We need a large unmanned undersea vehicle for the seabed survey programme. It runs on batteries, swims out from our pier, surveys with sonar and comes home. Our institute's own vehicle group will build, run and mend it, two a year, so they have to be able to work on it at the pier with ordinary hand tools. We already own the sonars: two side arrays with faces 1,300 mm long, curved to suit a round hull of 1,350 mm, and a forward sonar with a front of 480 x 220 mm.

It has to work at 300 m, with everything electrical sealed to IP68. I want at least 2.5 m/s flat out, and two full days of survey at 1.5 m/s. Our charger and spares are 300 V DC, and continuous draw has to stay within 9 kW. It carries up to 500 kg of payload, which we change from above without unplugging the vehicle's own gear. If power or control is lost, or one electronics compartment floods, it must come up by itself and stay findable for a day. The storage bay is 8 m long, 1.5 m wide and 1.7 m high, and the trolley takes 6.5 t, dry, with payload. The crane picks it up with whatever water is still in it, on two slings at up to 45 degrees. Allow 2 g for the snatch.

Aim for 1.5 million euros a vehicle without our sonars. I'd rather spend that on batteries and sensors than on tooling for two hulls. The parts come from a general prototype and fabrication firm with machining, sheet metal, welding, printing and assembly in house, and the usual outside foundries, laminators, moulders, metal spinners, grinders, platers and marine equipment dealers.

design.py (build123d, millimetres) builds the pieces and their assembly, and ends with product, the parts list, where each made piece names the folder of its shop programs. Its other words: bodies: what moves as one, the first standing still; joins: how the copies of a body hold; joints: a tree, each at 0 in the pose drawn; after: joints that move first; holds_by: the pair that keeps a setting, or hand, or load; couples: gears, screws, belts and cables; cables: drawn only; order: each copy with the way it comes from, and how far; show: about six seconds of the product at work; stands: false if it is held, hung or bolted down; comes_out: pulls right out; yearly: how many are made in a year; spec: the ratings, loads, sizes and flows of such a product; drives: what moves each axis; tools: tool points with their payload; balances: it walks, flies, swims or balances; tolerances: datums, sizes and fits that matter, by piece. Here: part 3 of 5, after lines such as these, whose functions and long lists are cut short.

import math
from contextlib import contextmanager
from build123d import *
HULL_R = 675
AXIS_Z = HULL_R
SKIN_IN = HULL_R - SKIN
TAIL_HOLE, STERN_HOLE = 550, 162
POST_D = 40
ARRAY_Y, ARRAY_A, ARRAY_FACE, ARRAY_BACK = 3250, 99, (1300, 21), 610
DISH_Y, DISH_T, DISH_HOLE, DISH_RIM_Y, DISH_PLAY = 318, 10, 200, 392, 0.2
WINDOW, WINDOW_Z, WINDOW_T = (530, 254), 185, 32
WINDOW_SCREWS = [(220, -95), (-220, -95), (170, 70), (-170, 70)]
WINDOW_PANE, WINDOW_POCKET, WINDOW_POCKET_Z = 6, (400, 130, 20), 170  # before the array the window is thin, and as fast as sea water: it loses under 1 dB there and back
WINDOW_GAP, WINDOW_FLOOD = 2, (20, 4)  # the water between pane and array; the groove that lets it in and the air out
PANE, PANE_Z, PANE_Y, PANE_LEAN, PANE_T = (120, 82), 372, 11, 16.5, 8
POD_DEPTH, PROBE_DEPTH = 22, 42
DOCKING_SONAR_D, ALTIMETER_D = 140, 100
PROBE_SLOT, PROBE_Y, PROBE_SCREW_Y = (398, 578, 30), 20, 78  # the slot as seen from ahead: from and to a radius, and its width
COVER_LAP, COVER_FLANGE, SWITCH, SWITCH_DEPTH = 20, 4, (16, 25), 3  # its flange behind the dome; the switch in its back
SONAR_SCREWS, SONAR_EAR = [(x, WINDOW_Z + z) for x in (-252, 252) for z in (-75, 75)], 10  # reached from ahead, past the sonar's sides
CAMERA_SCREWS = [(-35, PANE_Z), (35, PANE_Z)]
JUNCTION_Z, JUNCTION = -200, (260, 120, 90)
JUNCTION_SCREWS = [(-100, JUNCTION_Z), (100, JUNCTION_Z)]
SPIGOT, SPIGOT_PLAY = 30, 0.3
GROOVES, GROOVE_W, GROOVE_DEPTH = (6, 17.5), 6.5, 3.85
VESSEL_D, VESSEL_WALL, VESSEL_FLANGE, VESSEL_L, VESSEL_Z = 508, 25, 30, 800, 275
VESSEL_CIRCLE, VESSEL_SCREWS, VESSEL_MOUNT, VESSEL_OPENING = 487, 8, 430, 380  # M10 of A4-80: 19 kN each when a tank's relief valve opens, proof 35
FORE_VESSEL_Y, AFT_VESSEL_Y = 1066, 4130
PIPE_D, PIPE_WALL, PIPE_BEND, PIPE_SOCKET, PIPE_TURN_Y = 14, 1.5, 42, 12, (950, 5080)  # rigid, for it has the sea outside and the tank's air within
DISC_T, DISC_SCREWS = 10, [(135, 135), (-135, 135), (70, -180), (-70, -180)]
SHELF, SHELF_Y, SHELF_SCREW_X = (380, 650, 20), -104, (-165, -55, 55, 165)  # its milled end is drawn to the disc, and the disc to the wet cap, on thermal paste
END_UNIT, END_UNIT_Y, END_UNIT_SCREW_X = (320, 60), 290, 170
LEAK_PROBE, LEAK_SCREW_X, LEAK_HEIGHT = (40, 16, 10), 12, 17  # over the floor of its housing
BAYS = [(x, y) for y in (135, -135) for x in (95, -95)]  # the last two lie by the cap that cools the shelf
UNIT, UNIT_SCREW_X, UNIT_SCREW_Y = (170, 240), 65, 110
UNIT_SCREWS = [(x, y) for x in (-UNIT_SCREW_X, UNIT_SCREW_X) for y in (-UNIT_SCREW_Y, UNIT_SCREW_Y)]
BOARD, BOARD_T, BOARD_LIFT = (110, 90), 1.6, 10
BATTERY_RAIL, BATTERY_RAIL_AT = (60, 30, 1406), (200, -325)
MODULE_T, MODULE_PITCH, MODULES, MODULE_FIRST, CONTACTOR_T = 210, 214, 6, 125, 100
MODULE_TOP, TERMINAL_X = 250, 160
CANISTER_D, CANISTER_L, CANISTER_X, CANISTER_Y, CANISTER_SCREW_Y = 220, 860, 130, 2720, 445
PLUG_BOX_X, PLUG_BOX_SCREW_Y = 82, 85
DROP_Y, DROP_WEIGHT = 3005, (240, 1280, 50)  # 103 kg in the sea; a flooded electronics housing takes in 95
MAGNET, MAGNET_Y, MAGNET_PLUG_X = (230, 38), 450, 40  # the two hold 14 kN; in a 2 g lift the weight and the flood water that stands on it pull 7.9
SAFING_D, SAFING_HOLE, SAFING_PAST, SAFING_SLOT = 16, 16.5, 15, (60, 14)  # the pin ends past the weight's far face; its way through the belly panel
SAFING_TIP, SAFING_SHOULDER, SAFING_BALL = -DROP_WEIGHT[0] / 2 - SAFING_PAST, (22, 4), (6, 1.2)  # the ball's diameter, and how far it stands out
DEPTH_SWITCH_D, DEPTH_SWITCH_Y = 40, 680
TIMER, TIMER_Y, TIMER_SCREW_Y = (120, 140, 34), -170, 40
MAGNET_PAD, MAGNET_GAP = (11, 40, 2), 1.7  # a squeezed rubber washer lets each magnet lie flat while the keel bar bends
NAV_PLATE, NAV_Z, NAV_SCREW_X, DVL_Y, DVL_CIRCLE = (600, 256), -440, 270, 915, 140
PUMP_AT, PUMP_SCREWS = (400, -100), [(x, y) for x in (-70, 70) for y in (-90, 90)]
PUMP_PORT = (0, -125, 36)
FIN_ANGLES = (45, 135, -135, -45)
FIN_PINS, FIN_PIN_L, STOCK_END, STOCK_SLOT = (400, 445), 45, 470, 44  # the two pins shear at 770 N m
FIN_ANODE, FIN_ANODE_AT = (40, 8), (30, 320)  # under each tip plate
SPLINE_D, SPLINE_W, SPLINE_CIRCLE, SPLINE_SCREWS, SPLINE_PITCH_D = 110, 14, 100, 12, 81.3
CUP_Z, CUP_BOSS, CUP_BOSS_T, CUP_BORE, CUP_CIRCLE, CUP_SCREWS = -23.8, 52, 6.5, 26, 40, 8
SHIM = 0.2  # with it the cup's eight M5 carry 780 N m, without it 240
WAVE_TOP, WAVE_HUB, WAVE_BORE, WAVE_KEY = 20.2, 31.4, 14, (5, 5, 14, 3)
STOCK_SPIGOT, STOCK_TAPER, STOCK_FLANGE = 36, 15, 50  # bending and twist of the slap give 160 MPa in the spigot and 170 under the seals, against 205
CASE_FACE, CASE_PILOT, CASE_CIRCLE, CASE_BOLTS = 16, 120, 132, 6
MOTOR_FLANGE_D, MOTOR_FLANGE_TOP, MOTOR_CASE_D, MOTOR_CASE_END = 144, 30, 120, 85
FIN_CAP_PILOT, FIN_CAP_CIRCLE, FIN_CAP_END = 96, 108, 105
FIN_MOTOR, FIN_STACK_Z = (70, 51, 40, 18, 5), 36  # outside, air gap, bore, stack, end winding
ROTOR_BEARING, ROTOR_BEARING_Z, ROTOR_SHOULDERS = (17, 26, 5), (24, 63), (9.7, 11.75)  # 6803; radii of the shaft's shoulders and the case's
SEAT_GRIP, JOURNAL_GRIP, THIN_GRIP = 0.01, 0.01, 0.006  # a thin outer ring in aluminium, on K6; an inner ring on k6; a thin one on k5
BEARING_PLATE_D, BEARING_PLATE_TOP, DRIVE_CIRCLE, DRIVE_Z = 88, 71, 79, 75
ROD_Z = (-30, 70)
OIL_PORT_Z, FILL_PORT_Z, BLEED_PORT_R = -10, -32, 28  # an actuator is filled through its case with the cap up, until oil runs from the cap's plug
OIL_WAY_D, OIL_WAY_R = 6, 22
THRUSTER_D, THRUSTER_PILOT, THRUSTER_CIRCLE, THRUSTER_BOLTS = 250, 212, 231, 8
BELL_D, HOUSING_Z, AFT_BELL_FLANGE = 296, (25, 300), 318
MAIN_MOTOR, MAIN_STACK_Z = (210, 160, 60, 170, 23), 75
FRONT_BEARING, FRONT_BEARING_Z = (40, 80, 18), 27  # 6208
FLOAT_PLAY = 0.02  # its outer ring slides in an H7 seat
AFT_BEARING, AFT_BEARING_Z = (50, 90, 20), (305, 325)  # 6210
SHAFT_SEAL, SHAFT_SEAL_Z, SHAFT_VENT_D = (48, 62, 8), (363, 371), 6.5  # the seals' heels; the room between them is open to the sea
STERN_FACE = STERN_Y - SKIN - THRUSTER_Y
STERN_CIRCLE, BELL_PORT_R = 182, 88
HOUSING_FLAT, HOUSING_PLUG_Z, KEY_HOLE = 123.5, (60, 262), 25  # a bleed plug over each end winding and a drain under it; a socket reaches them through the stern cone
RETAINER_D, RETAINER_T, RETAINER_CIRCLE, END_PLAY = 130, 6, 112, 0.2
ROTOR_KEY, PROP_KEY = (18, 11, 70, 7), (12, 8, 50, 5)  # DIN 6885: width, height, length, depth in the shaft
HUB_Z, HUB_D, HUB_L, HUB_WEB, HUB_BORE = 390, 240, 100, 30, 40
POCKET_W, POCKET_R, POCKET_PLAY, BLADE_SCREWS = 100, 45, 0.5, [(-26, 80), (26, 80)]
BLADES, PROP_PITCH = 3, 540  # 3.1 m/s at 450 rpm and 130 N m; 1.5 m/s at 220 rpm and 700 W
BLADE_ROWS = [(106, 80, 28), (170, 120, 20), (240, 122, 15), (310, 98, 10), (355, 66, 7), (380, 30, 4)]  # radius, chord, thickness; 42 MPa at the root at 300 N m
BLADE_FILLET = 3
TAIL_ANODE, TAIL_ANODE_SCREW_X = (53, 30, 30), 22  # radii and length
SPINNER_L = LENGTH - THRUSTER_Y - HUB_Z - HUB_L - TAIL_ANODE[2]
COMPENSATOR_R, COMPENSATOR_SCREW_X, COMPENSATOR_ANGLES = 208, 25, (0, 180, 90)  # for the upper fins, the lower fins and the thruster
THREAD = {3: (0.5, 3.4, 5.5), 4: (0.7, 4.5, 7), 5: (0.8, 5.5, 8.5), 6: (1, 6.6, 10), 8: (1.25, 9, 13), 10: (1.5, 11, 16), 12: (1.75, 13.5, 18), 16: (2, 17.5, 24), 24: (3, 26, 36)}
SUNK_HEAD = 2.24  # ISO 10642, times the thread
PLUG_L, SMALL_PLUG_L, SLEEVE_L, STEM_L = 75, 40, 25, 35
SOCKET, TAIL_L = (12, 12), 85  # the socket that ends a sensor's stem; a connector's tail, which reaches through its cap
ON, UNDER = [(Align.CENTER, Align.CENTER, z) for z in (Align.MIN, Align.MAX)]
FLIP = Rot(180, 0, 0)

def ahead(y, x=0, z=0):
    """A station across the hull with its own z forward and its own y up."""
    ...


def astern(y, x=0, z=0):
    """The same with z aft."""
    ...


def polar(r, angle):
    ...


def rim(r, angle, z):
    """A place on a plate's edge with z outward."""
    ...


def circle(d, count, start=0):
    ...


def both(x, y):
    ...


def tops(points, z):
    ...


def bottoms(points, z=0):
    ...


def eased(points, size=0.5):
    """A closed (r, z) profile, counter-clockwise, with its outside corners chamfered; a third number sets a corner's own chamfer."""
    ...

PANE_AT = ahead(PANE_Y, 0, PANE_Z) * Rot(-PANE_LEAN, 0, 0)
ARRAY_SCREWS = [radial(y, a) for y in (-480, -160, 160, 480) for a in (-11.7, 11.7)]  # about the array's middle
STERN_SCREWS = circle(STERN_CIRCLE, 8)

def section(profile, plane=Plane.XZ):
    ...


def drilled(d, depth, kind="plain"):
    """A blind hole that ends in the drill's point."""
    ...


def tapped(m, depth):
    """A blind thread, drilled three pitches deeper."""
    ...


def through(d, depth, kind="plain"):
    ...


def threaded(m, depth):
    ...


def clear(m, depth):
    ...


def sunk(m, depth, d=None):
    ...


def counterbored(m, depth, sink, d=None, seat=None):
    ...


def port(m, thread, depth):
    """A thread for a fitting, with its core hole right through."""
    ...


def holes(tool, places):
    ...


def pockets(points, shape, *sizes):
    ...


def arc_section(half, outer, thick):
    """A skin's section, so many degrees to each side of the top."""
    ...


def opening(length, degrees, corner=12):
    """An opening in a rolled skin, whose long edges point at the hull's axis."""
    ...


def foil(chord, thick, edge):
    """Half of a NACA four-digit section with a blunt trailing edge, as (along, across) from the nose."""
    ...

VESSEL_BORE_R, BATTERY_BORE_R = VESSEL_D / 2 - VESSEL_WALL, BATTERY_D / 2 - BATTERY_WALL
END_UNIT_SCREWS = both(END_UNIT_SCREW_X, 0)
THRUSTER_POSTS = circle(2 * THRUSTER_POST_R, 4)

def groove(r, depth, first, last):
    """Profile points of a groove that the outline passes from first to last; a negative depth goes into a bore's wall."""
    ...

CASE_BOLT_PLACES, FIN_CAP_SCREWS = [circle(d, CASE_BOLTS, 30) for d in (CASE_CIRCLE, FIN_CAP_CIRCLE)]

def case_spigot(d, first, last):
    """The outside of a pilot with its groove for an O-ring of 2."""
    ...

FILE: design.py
def make_motor_case():
    od, _, _, _, _ = FIN_MOTOR
    seat, floor, shoulder, skirt = (ROTOR_BEARING[1] - SEAT_GRIP) / 2, ROTOR_BEARING_Z[0], ROTOR_SHOULDERS[1], SPLINE_D / 2 + 0.5
    web, plate = floor + ROTOR_BEARING[2], ROTOR_BEARING_Z[1]
    outside = [(shoulder, floor - 1.5, 0.3), (skirt, floor - 1.5), (skirt, 5), *case_spigot(CASE_PILOT, 5, CASE_FACE), (MOTOR_FLANGE_D / 2, CASE_FACE), (MOTOR_FLANGE_D / 2, MOTOR_FLANGE_TOP),
               (MOTOR_CASE_D / 2, MOTOR_FLANGE_TOP), (MOTOR_CASE_D / 2, MOTOR_CASE_END)]
    inside = [(FIN_CAP_PILOT / 2, MOTOR_CASE_END, 1), (FIN_CAP_PILOT / 2, plate + 6), (BEARING_PLATE_D / 2, plate + 6), (BEARING_PLATE_D / 2, plate), (od / 2 + 0.025, plate), (od / 2 + 0.025, FIN_STACK_Z),
              (od / 2 - 1.2, FIN_STACK_Z, 0.2), (od / 2 - 1.2, web), (seat, web), (seat, floor), (shoulder, floor, 0.3)]
    with BuildPart() as case:
        revolve(section(eased(outside + inside)), Axis.Z)
        holes(clear(5, MOTOR_FLANGE_TOP - CASE_FACE), bottoms(CASE_BOLT_PLACES, CASE_FACE))
        holes(through(OIL_WAY_D, web - floor + 1.5), bottoms(circle(2 * OIL_WAY_R, 4), floor - 1.5))
        holes(tapped(5, 12), tops(FIN_CAP_SCREWS, MOTOR_CASE_END))
        holes(tapped(3, 9), tops(circle(DRIVE_CIRCLE, 4, 45), plate))
    return case.part


def make_bearing_plate():
    seat, face = (ROTOR_BEARING[1] - SEAT_GRIP) / 2, ROTOR_BEARING_Z[1]
    floor, shoulder = face + ROTOR_BEARING[2] + 0.2, ROTOR_SHOULDERS[1]
    with BuildPart() as plate:
        revolve(section(eased([(seat, face), (BEARING_PLATE_D / 2 - 0.015, face), (BEARING_PLATE_D / 2 - 0.015, BEARING_PLATE_TOP), (shoulder, BEARING_PLATE_TOP), (shoulder, floor, 0.3), (seat, floor)])), Axis.Z)
        holes(clear(3, BEARING_PLATE_TOP - face), tops(circle(DRIVE_CIRCLE, 4, 45), BEARING_PLATE_TOP))
        holes(through(9, BEARING_PLATE_TOP - face), [Pos(30, 0, BEARING_PLATE_TOP)])  # the motor's leads
    return plate.part


def make_actuator_cap():
    """Hollow, for the drive's plug and a turn of its lead."""
    floor = FIN_CAP_END - 10
    profile = [(0, floor), (44, floor), (44, MOTOR_CASE_END - 11), *case_spigot(FIN_CAP_PILOT, MOTOR_CASE_END - 11, MOTOR_CASE_END), (MOTOR_CASE_D / 2, MOTOR_CASE_END), (MOTOR_CASE_D / 2, FIN_CAP_END, 1), (0, FIN_CAP_END)]
    with BuildPart() as lid:
        revolve(section(eased(profile)), Axis.Z)
        holes(clear(5, FIN_CAP_END - MOTOR_CASE_END), tops(FIN_CAP_SCREWS, FIN_CAP_END))
        holes(threaded(10, FIN_CAP_END - floor), tops([(0, 0), (0, BLEED_PORT_R)], FIN_CAP_END))
    return lid.part


WAVE_KEY_AT = rim(WAVE_BORE / 2 - WAVE_KEY[3], 0, WAVE_TOP / 2)


def keyseat(at, key):
    wide, high, long, _ = key
    with BuildSketch(Plane(at)) as seat:
        SlotOverall(long, wide, rotation=90)
    extrude(seat.sketch, high, mode=Mode.SUBTRACT)


def make_rotor_shaft():
    """Hollow, for the encoder's rod."""
    _, _, bore, stack, _ = FIN_MOTOR
    r, hub, end = (ROTOR_BEARING[0] + THIN_GRIP) / 2, WAVE_BORE / 2 - 0.005, ROTOR_BEARING_Z[1] + ROTOR_BEARING[2]
    first, last, shoulder = FIN_STACK_Z - 2, FIN_STACK_Z + stack + 2, ROTOR_SHOULDERS[0]
    profile = [(2, -3, 0), (hub, -3), *groove(hub, 0.3, -1.1, 0), (hub, WAVE_TOP), (r, WAVE_TOP), (r, ROTOR_BEARING_Z[0] + ROTOR_BEARING[2]), (shoulder, ROTOR_BEARING_Z[0] + ROTOR_BEARING[2], 0.2),
               (shoulder, first - 2), (bore / 2 + 1.5, first - 2), (bore / 2 + 1.5, first), (bore / 2 - 0.015, first), (bore / 2 - 0.015, last), (shoulder, last), (shoulder, ROTOR_BEARING_Z[1], 0.2), (r, ROTOR_BEARING_Z[1]), (r, end), (2, end, 0)]
    with BuildPart() as shaft:
        revolve(section(eased(profile)), Axis.Z)
        keyseat(WAVE_KEY_AT, WAVE_KEY)
    return shaft.part


def make_encoder_rod():
    """Carries the stock's angle through the motor to the drive's sensor."""
    with BuildPart() as rod:
        Cylinder(1.5, ROD_Z[1] - ROD_Z[0], align=ON)
    return rod.part


# ======================================================================== Thruster

def bell_spigot(first, last):
    """The outside of a pilot with its groove for an O-ring 207 x 3."""
    r = THRUSTER_PILOT / 2 - 0.03
    return [(r, first), *groove(r, 2.35, first + 8, first + 12.1), (r, last)]


def make_front_bell():
    face, seat = HOUSING_Z[0], (FRONT_BEARING[1] + FLOAT_PLAY) / 2
    end = face + 20
    profile = [(0, 0), (BELL_D / 2, 0, 1), (BELL_D / 2, face, 1), *bell_spigot(face, end), (seat, end, 1), (seat, FRONT_BEARING_Z - 1), (34, FRONT_BEARING_Z - 1), (34, 20), (0, 20)]
    with BuildPart() as bell:
        revolve(section(eased(profile)), Axis.Z)
        holes(clear(8, face), bottoms(circle(THRUSTER_CIRCLE, THRUSTER_BOLTS, 22.5)))
        holes(clear(10, face), bottoms(THRUSTER_POSTS))
        holes(port(24, 30, end), bottoms([(0, BELL_PORT_R)]))
        holes(port(10, 12, end), bottoms([(0, -BELL_PORT_R)]))
    return bell.part


HOUSING_PLUGS = [rim(HOUSING_FLAT, a, z) for z in HOUSING_PLUG_Z for a in (0, 180)]


def make_thruster_housing():
    first, last = HOUSING_Z
    bore, pilot, shoulder = MAIN_MOTOR[0] / 2 + 0.03, THRUSTER_PILOT / 2, MAIN_STACK_Z + MAIN_MOTOR[3]
    profile = [(pilot, first, 1.5), (THRUSTER_D / 2, first), (THRUSTER_D / 2, last), (pilot, last, 1.5), (pilot, last - 22), (bore - 3, last - 22), (bore - 3, shoulder), (bore, shoulder), (bore, first + 22), (pilot, first + 22)]
    with BuildPart() as housing:
        revolve(section(eased(profile)), Axis.Z)
        with Locations((0, -HOUSING_FLAT - 10, 0), (0, HOUSING_FLAT + 10, 0)):
            Box(THRUSTER_D, 20, last, align=ON, mode=Mode.SUBTRACT)
        holes(port(10, 12, HOUSING_FLAT - bore + 4), HOUSING_PLUGS)
        screws = circle(THRUSTER_CIRCLE, THRUSTER_BOLTS, 22.5)
        holes(tapped(8, 20), tops(screws, last) + bottoms(screws, first))
    return housing.part

def make_aft_bell():
    """The inner seal holds the oil's 0.5 bar over the sea; the outer one keeps sand off it."""
    face, seat, seal, end = HOUSING_Z[1], AFT_BEARING[1] / 2, SHAFT_SEAL[1] / 2, HUB_Z - 6
    floor, (oil, sea), barrel = AFT_BEARING_Z[1] + AFT_BEARING[2], SHAFT_SEAL_Z, 104
    outside = [*bell_spigot(face - 20, face), (THRUSTER_D / 2, face), (THRUSTER_D / 2, AFT_BELL_FLANGE, 1), (barrel, AFT_BELL_FLANGE), (barrel, STERN_FACE, 1), (STERN_HOLE / 2 - 0.5, STERN_FACE), (STERN_HOLE / 2 - 0.5, end, 1)]
    inside = [(seal, end, 1), (seal, sea), (seal - 3.5, sea), (seal - 3.5, oil), (seal, oil), (seal, floor + 8, 1), (39, floor + 8), (39, floor), (seat, floor), (seat, face - 20, 1)]
    with BuildPart() as bell:
        revolve(section(eased(outside + inside)), Axis.Z)
        holes(clear(8, AFT_BELL_FLANGE - face), tops(circle(THRUSTER_CIRCLE, THRUSTER_BOLTS, 22.5), AFT_BELL_FLANGE))
        holes(through(SHAFT_VENT_D, barrel - seal + 3.5), [rim(barrel, a, (oil + sea) / 2) for a in (22.5, 202.5)])
        holes(tapped(6, 16), tops(STERN_SCREWS, STERN_FACE))
        holes(tapped(6, 16), bottoms(circle(RETAINER_CIRCLE, 4), face - 20))
    return bell.part


RETAINER_Z = HOUSING_Z[1] - 20 - RETAINER_T


def make_bearing_retainer():
    """Takes the propeller's forward thrust from the outer rings."""
    nose, seat, end = AFT_BEARING[1] / 2 - 0.1, RETAINER_Z + RETAINER_T, AFT_BEARING_Z[0] - END_PLAY
    with BuildPart() as retainer:
        revolve(section(eased([(39.5, RETAINER_Z), (RETAINER_D / 2, RETAINER_Z), (RETAINER_D / 2, seat), (nose, seat), (nose, end), (39.5, end)])), Axis.Z)
        holes(clear(6, RETAINER_T), bottoms(circle(RETAINER_CIRCLE, 4), RETAINER_Z))
    return retainer.part


ROTOR_Z = (MAIN_STACK_Z - 2, MAIN_STACK_Z + MAIN_MOTOR[3] + 2)
SHAFT_END = HUB_Z + HUB_L - 3
ROTOR_KEY_AT, PROP_KEY_AT = [rim(d / 2 - key[3], 0, z) for d, key, z in ((MAIN_MOTOR[2], ROTOR_KEY, sum(ROTOR_Z) / 2), (HUB_BORE, PROP_KEY, HUB_Z + HUB_L / 2))]


def make_propeller_shaft():
    front, aft = [(bore + JOURNAL_GRIP) / 2 for bore, _, _ in (FRONT_BEARING, AFT_BEARING)]
    rotor, seal, hub = MAIN_MOTOR[2] / 2 - 0.01, SHAFT_SEAL[0] / 2, HUB_BORE / 2 - 0.03
    shoulder, floor = FRONT_BEARING_Z + FRONT_BEARING[2], AFT_BEARING_Z[1] + AFT_BEARING[2]
    profile = [(0, FRONT_BEARING_Z), (front, FRONT_BEARING_Z, 1), (front, shoulder), (25, shoulder), (25, ROTOR_Z[0] - 8), (rotor, ROTOR_Z[0] - 8, 1), *groove(rotor, 1.5, ROTOR_Z[0] - 2.15, ROTOR_Z[0]),
               (rotor, ROTOR_Z[1]), (34, ROTOR_Z[1]), (34, ROTOR_Z[1] + 15), (29.5, ROTOR_Z[1] + 15), (29.5, AFT_BEARING_Z[0]), (aft, AFT_BEARING_Z[0]), *groove(aft, 1.51, floor, floor + 2.15),
               (aft, floor + 5.5), (seal, floor + 8), (seal, HUB_Z - 5), (seal - 1.75, HUB_Z), (hub, HUB_Z), (hub, SHAFT_END, 1), (0, SHAFT_END)]
    with BuildPart() as shaft:
        revolve(section(eased(profile)), Axis.Z)
        keyseat(ROTOR_KEY_AT, ROTOR_KEY)
        keyseat(PROP_KEY_AT, PROP_KEY)
        holes(tapped(16, 32), [Pos(0, 0, SHAFT_END)])
    return shaft.part


def blade_pocket(play):
    with BuildSketch(Plane.XY.offset(HUB_WEB)) as sketch:
        with Locations((0, POCKET_R + play)):
            RectangleRounded(POCKET_W - 2 * play, HUB_D / 2, 12, align=(Align.CENTER, Align.MIN))
    return sketch.sketch


BLADE_TURNS = [Rot(0, 0, 360 * k / BLADES) for k in range(BLADES)]


def make_propeller_hub():
    with BuildPart() as hub:
        revolve(section(eased([(HUB_BORE / 2, 0), (HUB_D / 2, 0, 3), (HUB_D / 2, HUB_L), (HUB_BORE / 2, HUB_L)])), Axis.Z)
        for turn in BLADE_TURNS:
            extrude(turn * blade_pocket(0), HUB_L, mode=Mode.SUBTRACT)
        Box(PROP_KEY[0], HUB_BORE / 2 + 3.3, HUB_L, align=(Align.CENTER, Align.MIN, Align.MIN), mode=Mode.SUBTRACT)
        holes(threaded(10, HUB_WEB), [turn * at for turn in BLADE_TURNS for at in tops(BLADE_SCREWS, HUB_WEB)])
    return hub.part


BLADE_TOP = HUB_L - 1


def blade_section(r, chord, thick):
    """From the trailing edge round the nose and back. Thickness is laid off along the shaft, so the wax leaves its die that way."""
    sin, cos = polar(1, math.degrees(math.atan(PROP_PITCH / (2 * math.pi * r))))
    half = [(along - 0.45 * chord, across) for along, across in foil(chord, thick, 1.5)]
    return [(-u * cos, r, (HUB_WEB + BLADE_TOP) / 2 + u * sin + v / cos) for u, v in [*half[:0:-2], *[(u, -v) for u, v in half[::2]]]]


def make_propeller_blade():
    """Right-handed, of even pitch; it stands along y in the hub's coordinates."""
    top = BLADE_TOP
    with BuildPart() as blade:
        for row in BLADE_ROWS:
            with BuildSketch(Plane.XZ.offset(-row[0])):
                with BuildLine():
                    skin = Spline(*[(x, z) for x, _, z in blade_section(*row)])
                    Line(skin @ 0, skin @ 1)
                make_face()
        loft()
        with BuildSketch(Plane.XY.offset(HUB_WEB)):
            add(Pos(0, 0, -HUB_WEB) * blade_pocket(POCKET_PLAY))
            Circle(HUB_D / 2, mode=Mode.INTERSECT)
        extrude(amount=top - HUB_WEB)
        fillet([edge for edge in blade.edges().filter_by(GeomType.BSPLINE) if abs(math.hypot(*tuple(edge @ 0.5)[:2]) - HUB_D / 2) < 0.05], BLADE_FILLET)
        holes(counterbored(10, top - HUB_WEB, 19), tops(BLADE_SCREWS, top))
    return blade.part


SPINNER_SEAT = 50


def make_hub_cone():
    with BuildPart() as cone:
        with BuildSketch(Plane.XZ):
            with BuildLine():
                Polyline((TAIL_ANODE[0], SPINNER_L), (13, SPINNER_L), (13, SPINNER_SEAT), (8.75, SPINNER_SEAT), (8.75, 0), (HUB_D / 2, 0), (HUB_D / 2, 10))
                TangentArc((HUB_D / 2, 10), (TAIL_ANODE[0], SPINNER_L), tangent=(0, 1))
            make_face()
        revolve(axis=Axis.Z)
        holes(tapped(6, 16), tops(both(TAIL_ANODE_SCREW_X, 0), SPINNER_L))
    return cone.part


# ======================================================================== Standard parts

def shank(m, length):
    return [(0, -length), (0.4 * m, -length), (m / 2, 0.1 * m - length)]


def hexagon(across, z, height, mode=Mode.ADD):
    with BuildSketch(Plane.XY.offset(z)) as sketch:
        RegularPolygon(across / 2, 6, major_radius=False)
    extrude(sketch.sketch, height, mode=mode)


def socket_screw(m, length, head, key, depth):
    with BuildPart() as screw:
        revolve(section(shank(m, length) + head), Axis.Z)
        hexagon(key, head[-1][1], -depth, Mode.SUBTRACT)
    return screw.part


def make_cap_screw(m, length):
    r = THREAD[m][2] / 2
    return socket_screw(m, length, [(m / 2, 0), (r, 0), (r, m), (0, m)], 0.8 * m, 0.55 * m)


def make_sunk_screw(m, length):
    r = SUNK_HEAD * m / 2
    return socket_screw(m, length, [(m / 2, m / 2 - r), (r, 0), (0, 0)], 0.63 * m, 0.4 * m)


def make_button_screw(m, length):
    r = {5: 4.75, 6: 5.25, 8: 7}[m]
    return socket_screw(m, length, [(m / 2, 0), (r, 0), (r, 0.08 * m), (0.85 * r, 0.3 * m), (0.42 * r + 0.6, 0.55 * m), (0, 0.55 * m)], 0.6 * m, 0.35 * m)


def make_hexagon_bolt(m, length):
    with BuildPart() as bolt:
        revolve(section([*shank(m, length), (m / 2, 0), (0, 0)]), Axis.Z)
        hexagon(1.5 * m, 0, 0.625 * m)
    return bolt.part


def make_nut(m, height):
    with BuildPart() as nut:
        hexagon(1.5 * m, 0, height)
        Hole(m / 2)
    return nut.part


def make_sleeve(bore, d, height):
    with BuildPart() as sleeve:
        Cylinder(d / 2, height, align=ON)
        Hole(bore / 2)
    return sleeve.part


def make_pin(d, length, align=ON):
    with BuildPart() as pin:
        Cylinder(d / 2, length, align=align)
        chamfer(pin.edges().filter_by(GeomType.CIRCLE), 0.05 * d)
    return pin.part


def make_spring_pin():
    """ISO 8752; its slot lies in the line of the load."""
    with BuildPart() as pin:
        Cylinder(4, FIN_PIN_L, align=ON)
        chamfer(pin.edges().filter_by(GeomType.CIRCLE), 0.75)
        Hole(2.5)
        Box(4, 1, FIN_PIN_L, align=(Align.MIN, Align.CENTER, Align.MIN), mode=Mode.SUBTRACT)
    return pin.part


def make_o_ring(bore, cord):  # its cord is an octagon of the same width and area
    with BuildPart() as seal:
        revolve(section(eased([(bore / 2, -cord / 2), (bore / 2 + cord, -cord / 2), (bore / 2 + cord, cord / 2), (bore / 2, cord / 2)], 0.33 * cord)), Axis.Z)
    return seal.part


def make_key(key):
    wide, high, long, _ = key
    with BuildPart() as bar:
        with BuildSketch():
            SlotOverall(long, wide, rotation=90)
        extrude(amount=high)
    return bar.part


def ball_row(bearing, play=0):
    bore, d, wide = bearing
    with BuildPart() as row:
        with Locations((0, 0, wide / 2)):
            Torus((bore + d) / 4, 0.15 * (d - bore) + play)
    return row.part


def make_inner_ring(bearing, raceway=False):
    bore, d, wide = bearing
    land = bore / 2 + 0.16 * (d - bore)
    with BuildPart() as race:
        revolve(section(eased([(bore / 2, 0), (land, 0, 0), (land, wide, 0), (bore / 2, wide)], 0.06 * wide)), Axis.Z)
        if raceway:
            add(ball_row(bearing, 0.05), mode=Mode.SUBTRACT)
    return race.part


def make_outer_ring(bearing, raceway=False):
    """With the balls and their shields. One that slides in its seat is kept in place by the balls in the inner ring's raceway."""
    bore, d, wide = bearing
    r, land, shield = bore / 2 + 0.16 * (d - bore) + 0.2, d / 2 - 0.14 * (d - bore), 0.04 * wide
    with BuildPart() as race:
        revolve(section(eased([(r, shield), (land, shield), (land, 0), (d / 2, 0, 0.06 * wide), (d / 2, wide, 0.06 * wide), (land, wide), (land, wide - shield), (r, wide - shield)], 0)), Axis.Z)
        if raceway:
            add(ball_row(bearing))
    return race.part


def make_shaft_seal(seal):
    """The lip points toward +z."""
    shaft, d, wide = seal
    case = [(0.93, 0), (1, 0.1), (1, 0.9), (0.93, 1), (0.76, 1), (0.72, 0.95), (0.72, 0.28)]
    lip = [(0.3, 0.28), (0.25, 0.42), (0.4, 0.6), (0.36, 0.88), (0.23, 0.95), (0, 0.72), (0.2, 0.28), (0.22, 0)]
    with BuildPart() as lip_seal:
        revolve(section([(shaft / 2 + a * (d - shaft) / 2, b * wide) for a, b in case] + [(shaft / 2 + a * wide, b * wide) for a, b in lip]), Axis.Z)
    return lip_seal.part


def make_circlip(groove_d, wide, thick):
    """A negative width makes a bore circlip."""
    r = groove_d / 2
    with BuildPart() as clip:
        with BuildSketch():
            Circle(max(r, r + wide))
            Circle(min(r, r + wide), mode=Mode.SUBTRACT)
            Rectangle(1.3 * abs(wide), groove_d, align=(Align.CENTER, Align.MAX), mode=Mode.SUBTRACT)
        extrude(amount=thick)
    return clip.part


EYE_CENTRE, EYE_STEM, LINK = 27, 26, (155, 56, 10)


def make_eye_bolt():
    """Its eye turns on the collar into the line of the pull."""
    with BuildPart() as bolt:
        revolve(section([*shank(12, EYE_STEM), (6, 0), (16, 0), (16, 6), (4, 10), (0, 10)]), Axis.Z)
        with Locations(ahead(0, 0, EYE_CENTRE)):
            Torus(21, 6)
    return bolt.part


SAFING_BALL_AT = rim(SAFING_D / 2 + SAFING_BALL[1] - SAFING_BALL[0] / 2, 90, SAFING_PAST - SAFING_BALL[0] / 2 + 0.4)


def make_safing_pin():
    """Along z from its tip. Its shoulder lies on the weight's near face and its spring-loaded ball behind the far one; a lanyard on its ring draws it."""
    grip, (collar, thick), (ball, out) = SAFING_PAST + DROP_WEIGHT[0], SAFING_SHOULDER, SAFING_BALL
    r, end = SAFING_D / 2, grip + thick + 12
    with BuildPart() as pin:
        revolve(section(eased([(0, 0), (r, 0, 2), (r, grip), (collar / 2, grip), (collar / 2, grip + thick), (r, grip + thick), (r, end), (0, end)])), Axis.Z)
        holes(drilled(ball + 0.1, ball + out), [SAFING_BALL_AT * Pos(0, 0, ball / 2 - out)])
        with Locations(ahead(0, 0, end + 14)):
            Torus(18.5, 1.5)
    return pin.part


def make_safing_ball():
    with BuildPart() as ball:
        Sphere(SAFING_BALL[0] / 2)
    return ball.part


def make_bow_link():
    """It hangs from the middle of its upper bend."""
    long, wide, wire = LINK
    with BuildSketch(Plane.XZ) as outline:
        SlotOverall(long - wire, wide - wire, rotation=90, align=(Align.MAX, Align.CENTER))
    path = outline.sketch.faces()[0].outer_wire()
    with BuildPart() as link:
        with BuildSketch(Plane(path @ 0, z_dir=path % 0)):
            Circle(wire / 2)
        sweep(path=path)
    return link.part


# Hoist rings: thread, stem, outline of the swivel body, height of the pivot; then the bail's width, height over the pivot, bar, and lower bend.
HOIST = (42, 65, [(40, 0), (40, 15), (28, 16), (28, 38), (48, 41), (48, 49), (34, 53), (34, 97), (36, 97), (36, 105)], 74)
HOIST_BAIL = (146, 150, 30, 24)
TOW_RING = (12, EYE_STEM, [(22, 0), (22, 6), (19, 8), (19, 33), (21, 33), (21, 37)], 21)
TOW_BAIL, TOW_FOLD = (88, 85, 16, 17), 92  # its spring holds it folded forward under the chin
TRUNNION = 9


def swivel_body(m, stem, outline, pivot, bail):
    wide, _, bar, lower = bail
    with BuildPart() as body:
        revolve(section([*shank(m, stem), (m / 2, 0), *outline, (0, outline[-1][1])]), Axis.Z)
        hexagon(1.5 * m, outline[-1][1], 0.625 * m)
        with Locations(*[rim((wide - bar) / 2 - lower - TRUNNION, a, pivot) for a in (90, -90)]):
            Cylinder(bar / 2 + 0.03, bar, align=ON, mode=Mode.SUBTRACT)
    return body.part


def make_bail(wide, high, bar, lower):
    """It pivots on the x axis."""
    half, top = (wide - bar) / 2, high - wide / 2
    with BuildLine(Plane.XZ) as path:
        for side in (1, -1):
            Line((side * (half - lower - TRUNNION), 0), (side * (half - lower), 0))
            RadiusArc((side * (half - lower), 0), (side * half, lower), -side * lower)
            Line((side * half, lower), (side * half, top))
        CenterArc((0, top), half, 0, 180)
    with BuildPart() as bail:
        with BuildSketch(Plane.YZ.offset(half - lower - TRUNNION)):
            Circle(bar / 2)
        sweep(path=path.wire())
    return bail.part


def make_hoist_ring():
    return swivel_body(*HOIST, HOIST_BAIL)


def make_tow_ring():
    return swivel_body(*TOW_RING, TOW_BAIL)


COLLAR = (63, 18)
COLLAR_THREADS = [(10, (COLLAR[0] - POST_D) / 2, [rim(COLLAR[0] / 2, 90, COLLAR[1] / 2)])]


def make_collar():
    """DIN 705 A."""
    with BuildPart() as collar:
        add(make_sleeve(POST_D + 0.05, *COLLAR))
        holes(threaded(*COLLAR_THREADS[0][:2]), COLLAR_THREADS[0][2])
    return collar.part


def make_set_screw(m, length):
    return socket_screw(m, length, [(m / 2, 0), (0, 0)], 0.5 * m, 0.4 * m)


# ======================================================================== Motors and reducers

def make_stator(motor):
    d, gap, _, stack, _ = motor
    with BuildPart() as core:
        revolve(section(eased([(gap / 2, 0, 0), (d / 2, 0), (d / 2, stack), (gap / 2, stack, 0)], 0.3)), Axis.Z)
        with PolarLocations(gap / 2, 18):
            Box(d / 30, d / 60, stack, align=ON, mode=Mode.SUBTRACT)
    return core.part


def make_windings(motor):
    d, gap, _, stack, end = motor
    with BuildPart() as coils:
        for z in (-end, stack):
            revolve(section(eased([(0.525 * gap, z), (0.47 * d, z), (0.47 * d, z + end), (0.525 * gap, z + end)], end / 5)), Axis.Z)
    return coils.part


def make_rotor(motor, key=None):
    _, gap, bore, stack, _ = motor
    r = gap / 2 - (1 if key else 0.6)
    with BuildPart() as magnets:
        revolve(section(eased([(bore / 2, -2), (r, -2, 0), (r, stack + 2, 0), (bore / 2, stack + 2)], 0.3)), Axis.Z)
        with BuildSketch(Plane.XY.offset(-2)):
            with PolarLocations(r, 20):
                Rectangle(gap / 12, gap / 100)
            if key:
                Rectangle(key[0], bore / 2 + key[1] - key[3] + 0.4, align=(Align.CENTER, Align.MIN))
        extrude(amount=stack + 4, mode=Mode.SUBTRACT)
    return magnets.part


def make_circular_spline():
    with BuildPart() as spline:
        revolve(section(eased([(SPLINE_PITCH_D / 2 + 0.06, 0, 0), (SPLINE_D / 2, 0), (SPLINE_D / 2, SPLINE_W), (SPLINE_PITCH_D / 2 + 0.06, SPLINE_W, 0)], 0.8)), Axis.Z)
        holes(clear(5, SPLINE_W), tops(circle(SPLINE_CIRCLE, SPLINE_SCREWS, 15), SPLINE_W))
    return spline.part


def make_flexspline():
    r, wall, boss, top = SPLINE_PITCH_D / 2 - 0.2, 0.8, CUP_BOSS / 2, CUP_Z + CUP_BOSS_T
    with BuildPart() as cup:
        revolve(section([(CUP_BORE / 2, CUP_Z + 0.3), (CUP_BORE / 2 + 0.3, CUP_Z), (boss, CUP_Z), (boss, CUP_Z + 0.4), (r - 3, CUP_Z + 0.4), (r - 0.4, CUP_Z + 3), (r - 0.4, -wall), (r, 0), (r, SPLINE_W), (r - 0.4 - wall, SPLINE_W),
                         (r - 0.4 - wall, CUP_Z + 3.4), (r - 3.4, CUP_Z + 0.4 + wall), (boss, CUP_Z + 0.4 + wall), (boss, top), (CUP_BORE / 2, top)]), Axis.Z)
        holes(clear(5, CUP_BOSS_T), tops(circle(CUP_CIRCLE, CUP_SCREWS), top))
    return cup.part


def make_friction_shim():
    with BuildPart() as shim:
        with BuildSketch():
            Circle(STOCK_FLANGE / 2)
            pockets([(0, 0)], Circle, CUP_BORE / 2 + 0.1)
            pockets(circle(CUP_CIRCLE, CUP_SCREWS), Circle, THREAD[5][1] / 2)
        extrude(amount=SHIM)
    return shim.part


def make_wave_generator():
    r, top = 0.475 * SPLINE_PITCH_D, SPLINE_W - 0.3
    with BuildPart() as plug:
        revolve(section([(WAVE_BORE / 2, 0), (r, 0), (r, top), (r - 2.4, top), (r - 2.4, top - 2), (r - 6, top - 2), (r - 6, top), (WAVE_HUB / 2, top), (WAVE_HUB / 2, WAVE_TOP), (WAVE_BORE / 2 + 0.3, WAVE_TOP), (WAVE_BORE / 2, WAVE_TOP - 0.3)]), Axis.Z)
        Box(WAVE_KEY[0], WAVE_BORE / 2 + 2.3, WAVE_TOP, align=(Align.CENTER, Align.MIN, Align.MIN), mode=Mode.SUBTRACT)
    return plug.part


DRIVE_SOCKET = 5


def make_servo_drive():
    """The angle sensor is under its middle, the socket above."""
    with BuildPart() as drive:
        Cylinder(43, BOARD_T, align=ON)
        Box(5, 5, 1, align=UNDER)
        Box(16, 9, DRIVE_SOCKET, align=ON)
        with PolarLocations(24, 6):
            Box(9, 12, 4, align=ON)
        holes(clear(3, BOARD_T), tops(circle(DRIVE_CIRCLE, 4, 45), BOARD_T))
    return drive.part


# ======================================================================== Fittings and sensors
# A unit's mounting face is z = 0. Its tapped holes are (thread, depth, places), and its plugs are places with z outward.

def fitting(m, stem, outline, across=0):
    """A body of that outline on a threaded stem, with spanner flats at its foot."""
    with BuildPart() as body:
        revolve(section([*shank(m, stem), (m / 2, 0), *outline, (0, outline[-1][1])]), Axis.Z)
        if across:
            hexagon(across, 0, across / 2.5)
    return body.part


def connector(m, body, tail):
    """The keyed socket at the end of its tail takes the inner lead."""
    with BuildPart() as bulkhead:
        add(fitting(m, m + 4, [(m / 2 + 1, 0), (m / 2 + 1, 16), (body, 16), (body, 46), (body - 3, 46), (body - 6, PLUG_L)], 1.5 * m))
        if tail:
            Cylinder(0.375 * m, tail, align=UNDER)
    return bulkhead.part


def make_wet_connector():
    return connector(16, 14, TAIL_L)


def make_large_connector(tail=TAIL_L):
    return connector(24, 20, tail)


def sensor(outline):
    """On a threaded stem that ends in a wet-mate socket, so that it is screwed home before its lead is plugged in."""
    with BuildPart() as body:
        add(fitting(16, STEM_L - SOCKET[1], outline))
        Cylinder(SOCKET[0] / 2, STEM_L, align=UNDER)
    return body.part


def make_small_connector():
    return fitting(10, 10, [(6, 0), (6, 9), (9, 9), (9, 26), (7, 26), (5, SMALL_PLUG_L)], 16)


def make_tube_fitting():
    with BuildPart() as union:
        add(fitting(16, 18, [(9, 0), (9, 16), (11, 16), (11, STEM_L)], 24))
        with Locations((0, 0, STEM_L)):
            CounterBoreHole(5, PIPE_D / 2, PIPE_SOCKET)
    return union.part


def make_tank_anode():
    with BuildPart() as plug:
        add(make_screw_plug())
        Cylinder(6, 200, align=UNDER)
    return plug.part


def make_oil_fitting():
    return fitting(10, 9, [(5.5, 0), (5.5, 10), (6, 10), (6, SLEEVE_L)], 14)


def make_relief_valve():
    return fitting(16, 18, [(11, 0), (11, 32), (9, 36)], 24)


def make_screw_plug():
    return fitting(16, 14, [(9, 0), (9, 9)], 24)


def make_oil_plug():
    return fitting(10, 9, [(6, 0), (6, 6)], 14)


def make_level_sensor():
    return fitting(16, 20, [(11, 0), (11, 28), (6, 28), (5, SMALL_PLUG_L)], 24)


def make_strobe():
    return sensor([(30, 0), (30, 16), (24, 18), (24, 38), (18, 45)])


def make_blanking_plug():
    return fitting(10, 8, [(11, 0), (11, 1.5), (9, 3)])


def make_lamp():
    return sensor([(22, 0), (22, 5), (19, 8), (10, 8), (8, 6)])


def make_hydrophone():
    return sensor([(27, 0), (27, 1.5), (23, 4), (10, 1)])


def make_slot_light():
    return sensor([(16, 0), (16, 8), (12, 12)])


def make_depth_sensor():
    return sensor([(23, 0), (23, 5), (19, 10), (8, 10), (6, 5)])


def make_modem_transducer():
    return sensor([(23, 0), (23, 12), (19, 15)])


def make_docking_sonar():
    return sensor([(DOCKING_SONAR_D / 2, 0), (DOCKING_SONAR_D / 2, 8), (DOCKING_SONAR_D / 2 - 4, 10)])


def make_altimeter():
    return sensor([(ALTIMETER_D / 2, 0), (ALTIMETER_D / 2, 12), (ALTIMETER_D / 2 - 4, 14)])


def make_satellite_antenna():
    return sensor([(42, 0), (42, 57), (36, 65)])


def make_recovery_beacon():
    return fitting(16, STEM_L - SOCKET[1], [(18, 0), (18, 49), (15, 51), (15, 71), (10, 77)])


def make_magnet_switch():
    return make_pin(*SWITCH, UNDER)


ANTENNA_L = 160


def make_radio_antenna():
    with BuildPart() as antenna:
        add(make_pin(34, ANTENNA_L, UNDER))
        plugs([Pos(0, 0, -ANTENNA_L) * FLIP])
    return antenna.part


def make_water_probe():
    with BuildPart() as probe:
        with BuildSketch():
            SlotOverall(2 * PROBE_SCREW_Y + 22, 24, rotation=90)
        extrude(amount=6)
        Cylinder(11, PROBE_DEPTH - 4, align=ON)
        with Locations(ahead(0, 0, 24)):
            Cylinder(7, 110)
        Cylinder(6.5, STEM_L, align=UNDER)
        holes(clear(5, 6), tops([(0, PROBE_SCREW_Y), (0, -PROBE_SCREW_Y)], 6))
    return probe.part


def plugs(places, d=16, length=SLEEVE_L):
    with Locations(*places):
        Cylinder(d / 2, length, align=ON)


def threads(*sets):
    for m, depth, places in sets:
        holes(drilled(m, depth), places)


SONAR_BOX = (480, 220, DISH_Y - WINDOW_T)
SONAR_EARS = [(x, z - WINDOW_Z) for x, z in SONAR_SCREWS]
SONAR_THREADS = [(6, 16, tops(WINDOW_SCREWS, SONAR_BOX[2]))]
SONAR_RECESS = (60, 50, 118)  # in its lower rear edge; the plug lies in it and points aft, so the sonar is plugged outside and slides straight in
SONAR_PLUG = Pos(150, (SONAR_RECESS[1] - SONAR_BOX[1]) / 2, SONAR_RECESS[2]) * FLIP


def make_forward_sonar():
    with BuildPart() as sonar:
        with BuildSketch():
            RectangleRounded(*SONAR_BOX[:2], 8)
        extrude(amount=SONAR_BOX[2])
        with BuildSketch(Plane.XY.offset(SONAR_BOX[2])):
            with Locations((0, WINDOW_POCKET_Z - WINDOW_Z)):
                RectangleRounded(WINDOW_POCKET[0] - 10, WINDOW_POCKET[1] - 10, WINDOW_POCKET[2] - 5)
        extrude(amount=WINDOW_T - WINDOW_PANE - WINDOW_GAP)
        with Locations(SONAR_PLUG):
            Box(*SONAR_RECESS, align=ON, mode=Mode.SUBTRACT)
        with Locations(*SONAR_EARS):
            Box(24, 30, SONAR_EAR, align=ON)
        plugs([SONAR_PLUG])
        holes(clear(8, SONAR_EAR), tops(SONAR_EARS, SONAR_EAR))
        threads(*SONAR_THREADS)
    return sonar.part


CAMERA_AT = ahead(DISH_Y, 0, PANE_Z)
CAMERA_THREADS = [(8, 20, bottoms([(x, 0) for x, _ in CAMERA_SCREWS]))]
CAMERA_PLUG = rim(55, 90, 60)


def make_camera():
    with BuildPart() as camera:
        with BuildSketch():
            RectangleRounded(110, 70, 12)
        extrude(amount=DISH_Y)
        split(bisect_by=Plane(CAMERA_AT.inverse() * PANE_AT * Pos(0, 0, -PANE_T)), keep=Keep.BOTTOM)
        plugs([CAMERA_PLUG], 12)
        threads(*CAMERA_THREADS)
    return camera.part


JUNCTION_THREADS = [(8, 20, bottoms([(x, 0) for x, _ in JUNCTION_SCREWS]))]
JUNCTION_PLUGS = tops([(x, y) for y in (30, -30) for x in range(-100, 101, 40)], JUNCTION[2])
TRUNK_PLUGS = [Pos(x, 0) * rim(JUNCTION[1] / 2, 0, JUNCTION[2] / 2) for x in (-40, 0)]  # signals and 24 V; the backup supply


def make_junction_box():
    with BuildPart() as box:
        with BuildSketch():
            RectangleRounded(*JUNCTION[:2], 14)
        extrude(amount=JUNCTION[2])
        plugs(JUNCTION_PLUGS + TRUNK_PLUGS)
        threads(*JUNCTION_THREADS)
    return box.part


LOG_THREADS = [(8, 20, tops(circle(DVL_CIRCLE, 4, 45), 0))]


def make_doppler_log():
    with BuildPart() as log:
        revolve(section([(0, 0), (85, 0), (85, -150), (92, -150), (92, -180), (0, -214)]), Axis.Z)
        with Locations(*[Rot(0, 0, a) * Pos(52, 0, -192) * Rot(0, 160, 0) for a in FIN_ANGLES]):
            Cylinder(31, 8, align=ON)
        plugs([Pos()], 20, 2 * SLEEVE_L)
        threads(*LOG_THREADS)
    return log.part


ARRAY_THREADS = [(6, 28, ARRAY_SCREWS)]
ARRAY_PLUG = ahead(-ARRAY_FACE[0] / 2 - 15, 0, ARRAY_BACK + 22)


def make_side_sonar():
    """About the hull's axis; its face stands in the panel's opening."""
    long, wide = ARRAY_FACE
    with BuildPart() as array:
        extrude(arc_section(13, SKIN_IN - 0.02, 100), long / 2 + 15, both=True)
        split(bisect_by=Plane.XY.offset(ARRAY_BACK))
        with BuildPart():
            extrude(arc_section(wide, HULL_R - 0.5, 12), long, both=True)
            add(opening(long, wide), mode=Mode.INTERSECT)
        plugs([ARRAY_PLUG])
        threads(*ARRAY_THREADS)
    return array.part


# ======================================================================== Power, ballast and payload units

UNIT_PLUGS = [(x, y) for y in (-70, 0, 70) for x in (-45, 0, 45)]
UNIT_HIGH, UNIT_PLUG_L = 75, 10


def make_rack_unit(ribs):
    with BuildPart() as unit:
        Box(*UNIT, 5, align=ON)
        Box(UNIT[0] - 10, UNIT[1] - 40, UNIT_HIGH, align=ON)
        with Locations((0, 0, 10)), GridLocations(UNIT[0] - 10, (UNIT[1] - 60) / ribs, 2, ribs):
            Box(16, 90 / ribs, UNIT_HIGH, align=ON, mode=Mode.SUBTRACT)
        plugs(tops(UNIT_PLUGS, UNIT_HIGH), 16, UNIT_PLUG_L)
        holes(clear(5, 5), tops(UNIT_SCREWS, 5))
    return unit.part


END_UNIT_PLUGS = [(x, 0) for x in (105, 35, -35, -105)]  # of the backup supply: watchdog, remote switch, charger, recovery aids
FAN = (70, 25)
FAN_PLUG = Pos(25, 0, FAN[0] + 5)


def make_end_unit():
    with BuildPart() as unit:
        Box(2 * END_UNIT_SCREW_X + 20, END_UNIT[1], 5, align=ON)
        Box(*END_UNIT, UNIT_HIGH, align=ON)
        plugs(tops(END_UNIT_PLUGS, UNIT_HIGH), 16, UNIT_PLUG_L)
        holes(clear(5, 5), tops(END_UNIT_SCREWS, 5))
    return unit.part


def make_fan():
    """On its foot; it drives the housing's air over the inverter's ribs and along the wet tube."""
    side, deep = FAN
    with BuildPart() as fan:
        Box(2 * UNIT_SCREW_X + 20, deep, 5, align=ON)
        Box(side, deep, side + 5, align=ON)
        with Locations(ahead(0, 0, side / 2 + 5)):
            Cylinder(side / 2 - 2, deep, mode=Mode.SUBTRACT)
            Cylinder(14, deep)
            with PolarLocations(side / 3, 5):
                Box(side / 3, 2, deep - 6, rotation=(40, 0, 0))
        plugs([FAN_PLUG], 8, UNIT_PLUG_L)
        holes(clear(5, 5), tops(both(UNIT_SCREW_X, 0), 5))
    return fan.part


LEAK_PLUG = Pos(0, 0, LEAK_PROBE[2])


def make_leak_probe():
    with BuildPart() as probe:
        Box(*LEAK_PROBE, align=ON)
        plugs([LEAK_PLUG], 6, UNIT_PLUG_L)
        holes(clear(5, LEAK_PROBE[2]), [Pos(LEAK_SCREW_X, 0, LEAK_PROBE[2])])
    return probe.part


MODULE_FOOT = BATTERY_RAIL_AT[1] + BATTERY_RAIL[1] / 2
MODULE_THREADS = [(10, 24, [Pos(x, 0) * rim(-MODULE_FOOT, 180, 0) for x in (-BATTERY_RAIL_AT[0], BATTERY_RAIL_AT[0])])]
MODULE_PLUGS = [Pos(x, 0) * rim(MODULE_TOP, 0, z) for x, z in ((-TERMINAL_X, 0), (TERMINAL_X, 0), (-40, -60), (-40, 60))]  # two poles, and the cell monitor's bus in and out
CONTACTOR_TOP = MODULE_TOP - 50
CONTACTOR_PLUGS = [Pos(x, 0) * rim(CONTACTOR_TOP, 0, -20) for x in (-TERMINAL_X, TERMINAL_X, -40, -90, 0, 90, 45)]
CONTACTOR_LEAK_PLUG = rim(-MODULE_FOOT, 180, -20)


def module(top, thick, sockets):
    side = [(240, MODULE_FOOT), (380, MODULE_FOOT + 140), (380, top - 120), (260, top)]
    with BuildPart() as case:
        with BuildSketch() as sketch:
            Polygon(*side, *[(-x, y) for x, y in side[::-1]], align=None)
            fillet(sketch.vertices(), 20)
        extrude(amount=thick / 2, both=True)
        plugs(sockets, 20, 15)
        threads(*MODULE_THREADS)
    return case.part


def make_battery_module():
    return module(MODULE_TOP, MODULE_T, MODULE_PLUGS)


def make_contactor_box():
    return module(CONTACTOR_TOP, CONTACTOR_T, [*CONTACTOR_PLUGS, CONTACTOR_LEAK_PLUG])


PLUG_BOX_PLUG = astern(65, 0, 65)


def make_safety_plug():
    """A box under the top well, with the charging socket; pulling its plug opens the contactors."""
    with BuildPart() as box:
        Box(80, 2 * PLUG_BOX_SCREW_Y + 30, 10, align=ON)
        Box(80, 130, 190, align=ON)
        with Locations((0, -25, 232)):
            Cylinder(26, 42, align=UNDER)
            Box(16, 90, 18, align=ON)
        plugs([Pos(0, 44, 190)], 36, 40)
        plugs([PLUG_BOX_PLUG], 20)
        holes(clear(10, 10), tops([(0, PLUG_BOX_SCREW_Y), (0, -PLUG_BOX_SCREW_Y)], 10))
    return box.part


CANISTER_PLUG = ahead(-CANISTER_L / 2, 0, CANISTER_D / 2)


def make_payload_canister():
    with BuildPart() as canister:
        with Locations(ahead(0, 0, CANISTER_D / 2)):
            Cylinder(CANISTER_D / 2 - 4, CANISTER_L)
        for side in (1, -1):
            with Locations(ahead(side * (CANISTER_L / 2 - 15), 0, CANISTER_D / 2)):
                Cylinder(CANISTER_D / 2 - 1, 30)
            with Locations((0, side * CANISTER_L / 2)):
                Box(130, 60, 12, align=ON)
        plugs([CANISTER_PLUG], 20)
        holes(clear(10, 12), tops([(x, side * CANISTER_SCREW_Y) for x in (-50, 50) for side in (1, -1)], 12))
    return canister.part


MAGNET_THREADS = [(10, 20, [Pos()])]
MAGNET_PLUGS = [*[ahead(13 - MAGNET[0] / 2, *p) for p in both(MAGNET_PLUG_X, -MAGNET[1] / 2)], astern(MAGNET[0] / 2 - 5, 0, -MAGNET[1] / 2)]  # one coil has two of them


def make_holding_magnet():
    with BuildPart() as magnet:
        Cylinder(MAGNET[0] / 2, MAGNET[1], align=UNDER)
        plugs(MAGNET_PLUGS, 12)
        threads(*MAGNET_THREADS)
    return magnet.part


DEPTH_SWITCH_PLUGS = [end(side * (DEPTH_SWITCH_D / 2 - 5), 0, -MAGNET_GAP - MAGNET[1] / 2) for end, side in ((ahead, -1), (astern, 1))]


def make_depth_switch():
    with BuildPart() as switch:
        Cylinder(DEPTH_SWITCH_D / 2, MAGNET[1] - 4, align=UNDER)
        plugs(DEPTH_SWITCH_PLUGS, 12)
        threads(*MAGNET_THREADS)
    return switch.part


TIMER_THREADS = [(10, 20, tops([(0, TIMER_SCREW_Y), (0, -TIMER_SCREW_Y)], 0))]
TIMER_PLUGS = [end(side * TIMER[1] / 2, 0, -MAGNET_GAP - MAGNET[1] / 2) for end, side in ((ahead, -1), (astern, 1))]


def make_release_timer():
    with BuildPart() as timer:
        with BuildSketch():
            RectangleRounded(*TIMER[:2], 12)
        extrude(amount=-TIMER[2])
        plugs(TIMER_PLUGS, 12)
        threads(*TIMER_THREADS)
    return timer.part


PUMP_BASE = (170, 210, 12)
PUMP_PLUG = rim(95, 0, 66)

def make_ballast_pump():
    """Motor, pump head, valve block and sea strainer on one base."""
    with BuildPart() as pump:
        Box(*PUMP_BASE, align=ON)
        with Locations(ahead(0, 0, 66)):
            Cylinder(46, 190)
        with Locations((0, -50)):
            Box(110, 60, 120, align=ON)
            Cylinder(28, 180, align=ON)
        with Locations(PUMP_PORT[:2]):
            Box(28, 60, 20, align=(Align.CENTER, Align.MIN, Align.MIN))
            Cylinder(14, PUMP_PORT[2], align=ON)
        with Locations(PUMP_PORT):
            Cylinder(PIPE_D / 2, PIPE_SOCKET, align=UNDER, mode=Mode.SUBTRACT)
        plugs([PUMP_PLUG], 20)
        holes(clear(8, PUMP_BASE[2]), tops(PUMP_SCREWS, PUMP_BASE[2]))
    return pump.part


def make_anode():
    with BuildPart() as anode:
        Box(*PUMP_BASE, align=ON)
        with BuildSketch():
            RectangleRounded(115, 190, 30)
        extrude(amount=45, taper=8)
        holes(clear(8, PUMP_BASE[2]), tops(PUMP_SCREWS, PUMP_BASE[2]))
    return anode.part


def make_fin_anode():
    d, thick = FIN_ANODE
    with BuildPart() as anode:
        revolve(section([(0, 0), (d / 2, 0), (d / 2, 2), (d / 2 - 8, thick), (0, thick)]), Axis.Z)
        holes(sunk(6, thick), [Pos(0, 0, thick)])
    return anode.part


def make_tail_anode():
    foot, tip, long = TAIL_ANODE
    with BuildPart() as anode:
        Cone(foot, tip, long, align=ON)
        holes(counterbored(6, long, long - 12), tops(both(TAIL_ANODE_SCREW_X, 0), long))
    return anode.part


COMPENSATOR_L = 110
COMPENSATOR_THREADS = [(8, 18, bottoms(both(COMPENSATOR_SCREW_X, 0)))]
COMPENSATOR_PLUGS = tops([(-22, 0), (22, 0), (0, -22)], COMPENSATOR_L)  # they seal themselves; it is topped up through the last


def make_compensator():
    with BuildPart() as bladder:
        revolve(section(eased([(0, 0), (40, 0), (40, 24), (36, 24), (36, COMPENSATOR_L - 16), (40, COMPENSATOR_L - 16), (40, COMPENSATOR_L), (0, COMPENSATOR_L)], 1)), Axis.Z)
        plugs(COMPENSATOR_PLUGS, 10)
        threads(*COMPENSATOR_THREADS)
    return bladder.part


# ======================================================================== Assembly

HULL = Pos(0, 0, AXIS_Z)
UP, DOWN, FORE, AFT = (0, 0, 1), (0, 0, -1), (0, -1, 0), (0, 1, 0)
LOCK = " with thread lock"
PLACES, BODIES, JOINS, BENCHES = {}, {"hull": []}, [], [[]]


def point(at):
    return [round(v, 3) for v in (HULL * at).position]


def heading(at, way=UP):
    return [round(v, 5) + 0.0 for v in (at * Pos(*way)).position - at.position]


def enter(piece, at, body):
    PLACES.setdefault(piece, []).append(at)
    BODIES.setdefault(body, []).append(f"{piece}-{len(PLACES[piece])}")
    return BODIES[body][-1]


def put(piece, places, travel, way=UP, body="hull"):
    """Copies of a piece, each brought in along a way of its own place. Those that come the same way share a step."""
    names, steps = [enter(piece, at, body) for at in places], {}
    for name, at in zip(names, places):
        steps.setdefault(tuple(heading(at, way)), []).append(name)
    BENCHES[-1] += [{"put": batch, "from": list(side), "travel": travel} for side, batch in steps.items()]
    return names


def one(piece, at, travel, way=UP, body="hull"):
    return put(piece, [at], travel, way, body)[0]


def unit(pieces, at, travel, way=UP):
    """The parts of one bought unit, as (piece, body)."""
    names = [enter(piece, at, body) for piece, body in pieces]
    BENCHES[-1].append({"put": names, "from": heading(at, way), "travel": travel})
    return names


def fit_swivel(piece, bail, at, sizes, fold=0):
    _, stem, _, pivot = sizes
    pair = [enter(piece, at, "hull"), enter(bail, at * Pos(0, 0, pivot) * Rot(fold, 0, 0), "hull")]
    BENCHES[-1].append({"put": pair, "from": heading(at), "travel": stem + 20})


def screws(kind, m, length, places, body="hull", lock=""):
    return put(f"{kind} M{m}x{length}{lock}", places, length + 2, body=body)


def bearing(number, at, body, travel, way):
    return unit([(f"Bearing {number} inner ring", body), (f"Bearing {number} outer ring", "hull")], at, travel, way)


@contextmanager
def aside(name, way, travel):
    """What is built on a bench of its own and then brought in as one."""
    BENCHES.append([])
    yield
    steps = BENCHES.pop()
    BENCHES[-1] += [{"group": name, "steps": steps}, {"put": ["@" + name], "from": list(way), "travel": travel}]


def on(at, places):
    return [at * place for place in places]


def lifted(places, z):
    return [at * Pos(0, 0, z) for at in places]


def copies(piece, shape):
    return [HULL * at * shape for at in PLACES[piece]]


# ---- Housings and tanks

def cap_places(y, z, length, flange):
    return ahead(y + flange, 0, z), astern(y + length - flange, 0, z)


def fit_cap(piece, at, o_ring, flange, ports, fittings):
    one(piece, at, 100)
    for z in GROOVES:
        one(o_ring, at * Pos(0, 0, -z - GROOVE_W / 2), 40, DOWN)
    for fitting_name, place in zip(fittings, tops(ports, flange)):
        one(fitting_name, at * place, 205 if fitting_name == "Tank anode" else TAIL_L + 5)


def vessel_screws(at):
    screws("Cap screw", 10, 40, on(at, tops(circle(VESSEL_CIRCLE, VESSEL_SCREWS), VESSEL_FLANGE - 12)))


def close_vessel(name, fore, aft, piece, ports, fittings):
    one("Vessel tube", fore * FLIP, VESSEL_L)
    vessel_screws(fore)
    with aside(name + " aft cap", AFT, 60):
        fit_cap(piece, aft, "O-ring 450x5", VESSEL_FLANGE, ports, fittings)
    vessel_screws(aft)


def shelf_top(y):
    """The middle of the shelf in the housing that starts at that station."""
    return Pos(0, y + VESSEL_FLANGE + SPIGOT + DISC_T + SHELF[1] / 2, VESSEL_Z + SHELF_Y + SHELF[2] / 2)


def end_unit_at(y):
    return shelf_top(y) * Pos(0, END_UNIT_Y)


def leak_probe_at(y):
    return astern(y + VESSEL_FLANGE + SPIGOT + DISC_T, 0, VESSEL_Z + LEAK_HEIGHT - VESSEL_BORE_R)


FAN_AT = shelf_top(AFT_VESSEL_Y) * Pos(*BAYS[0]) * Pos(0, -UNIT_SCREW_Y)


def fit_leak_probe(at):
    one("Leak probe", at, 25)
    screws("Cap screw", 5, 20, [at * Pos(LEAK_SCREW_X, 0, LEAK_PROBE[2])])
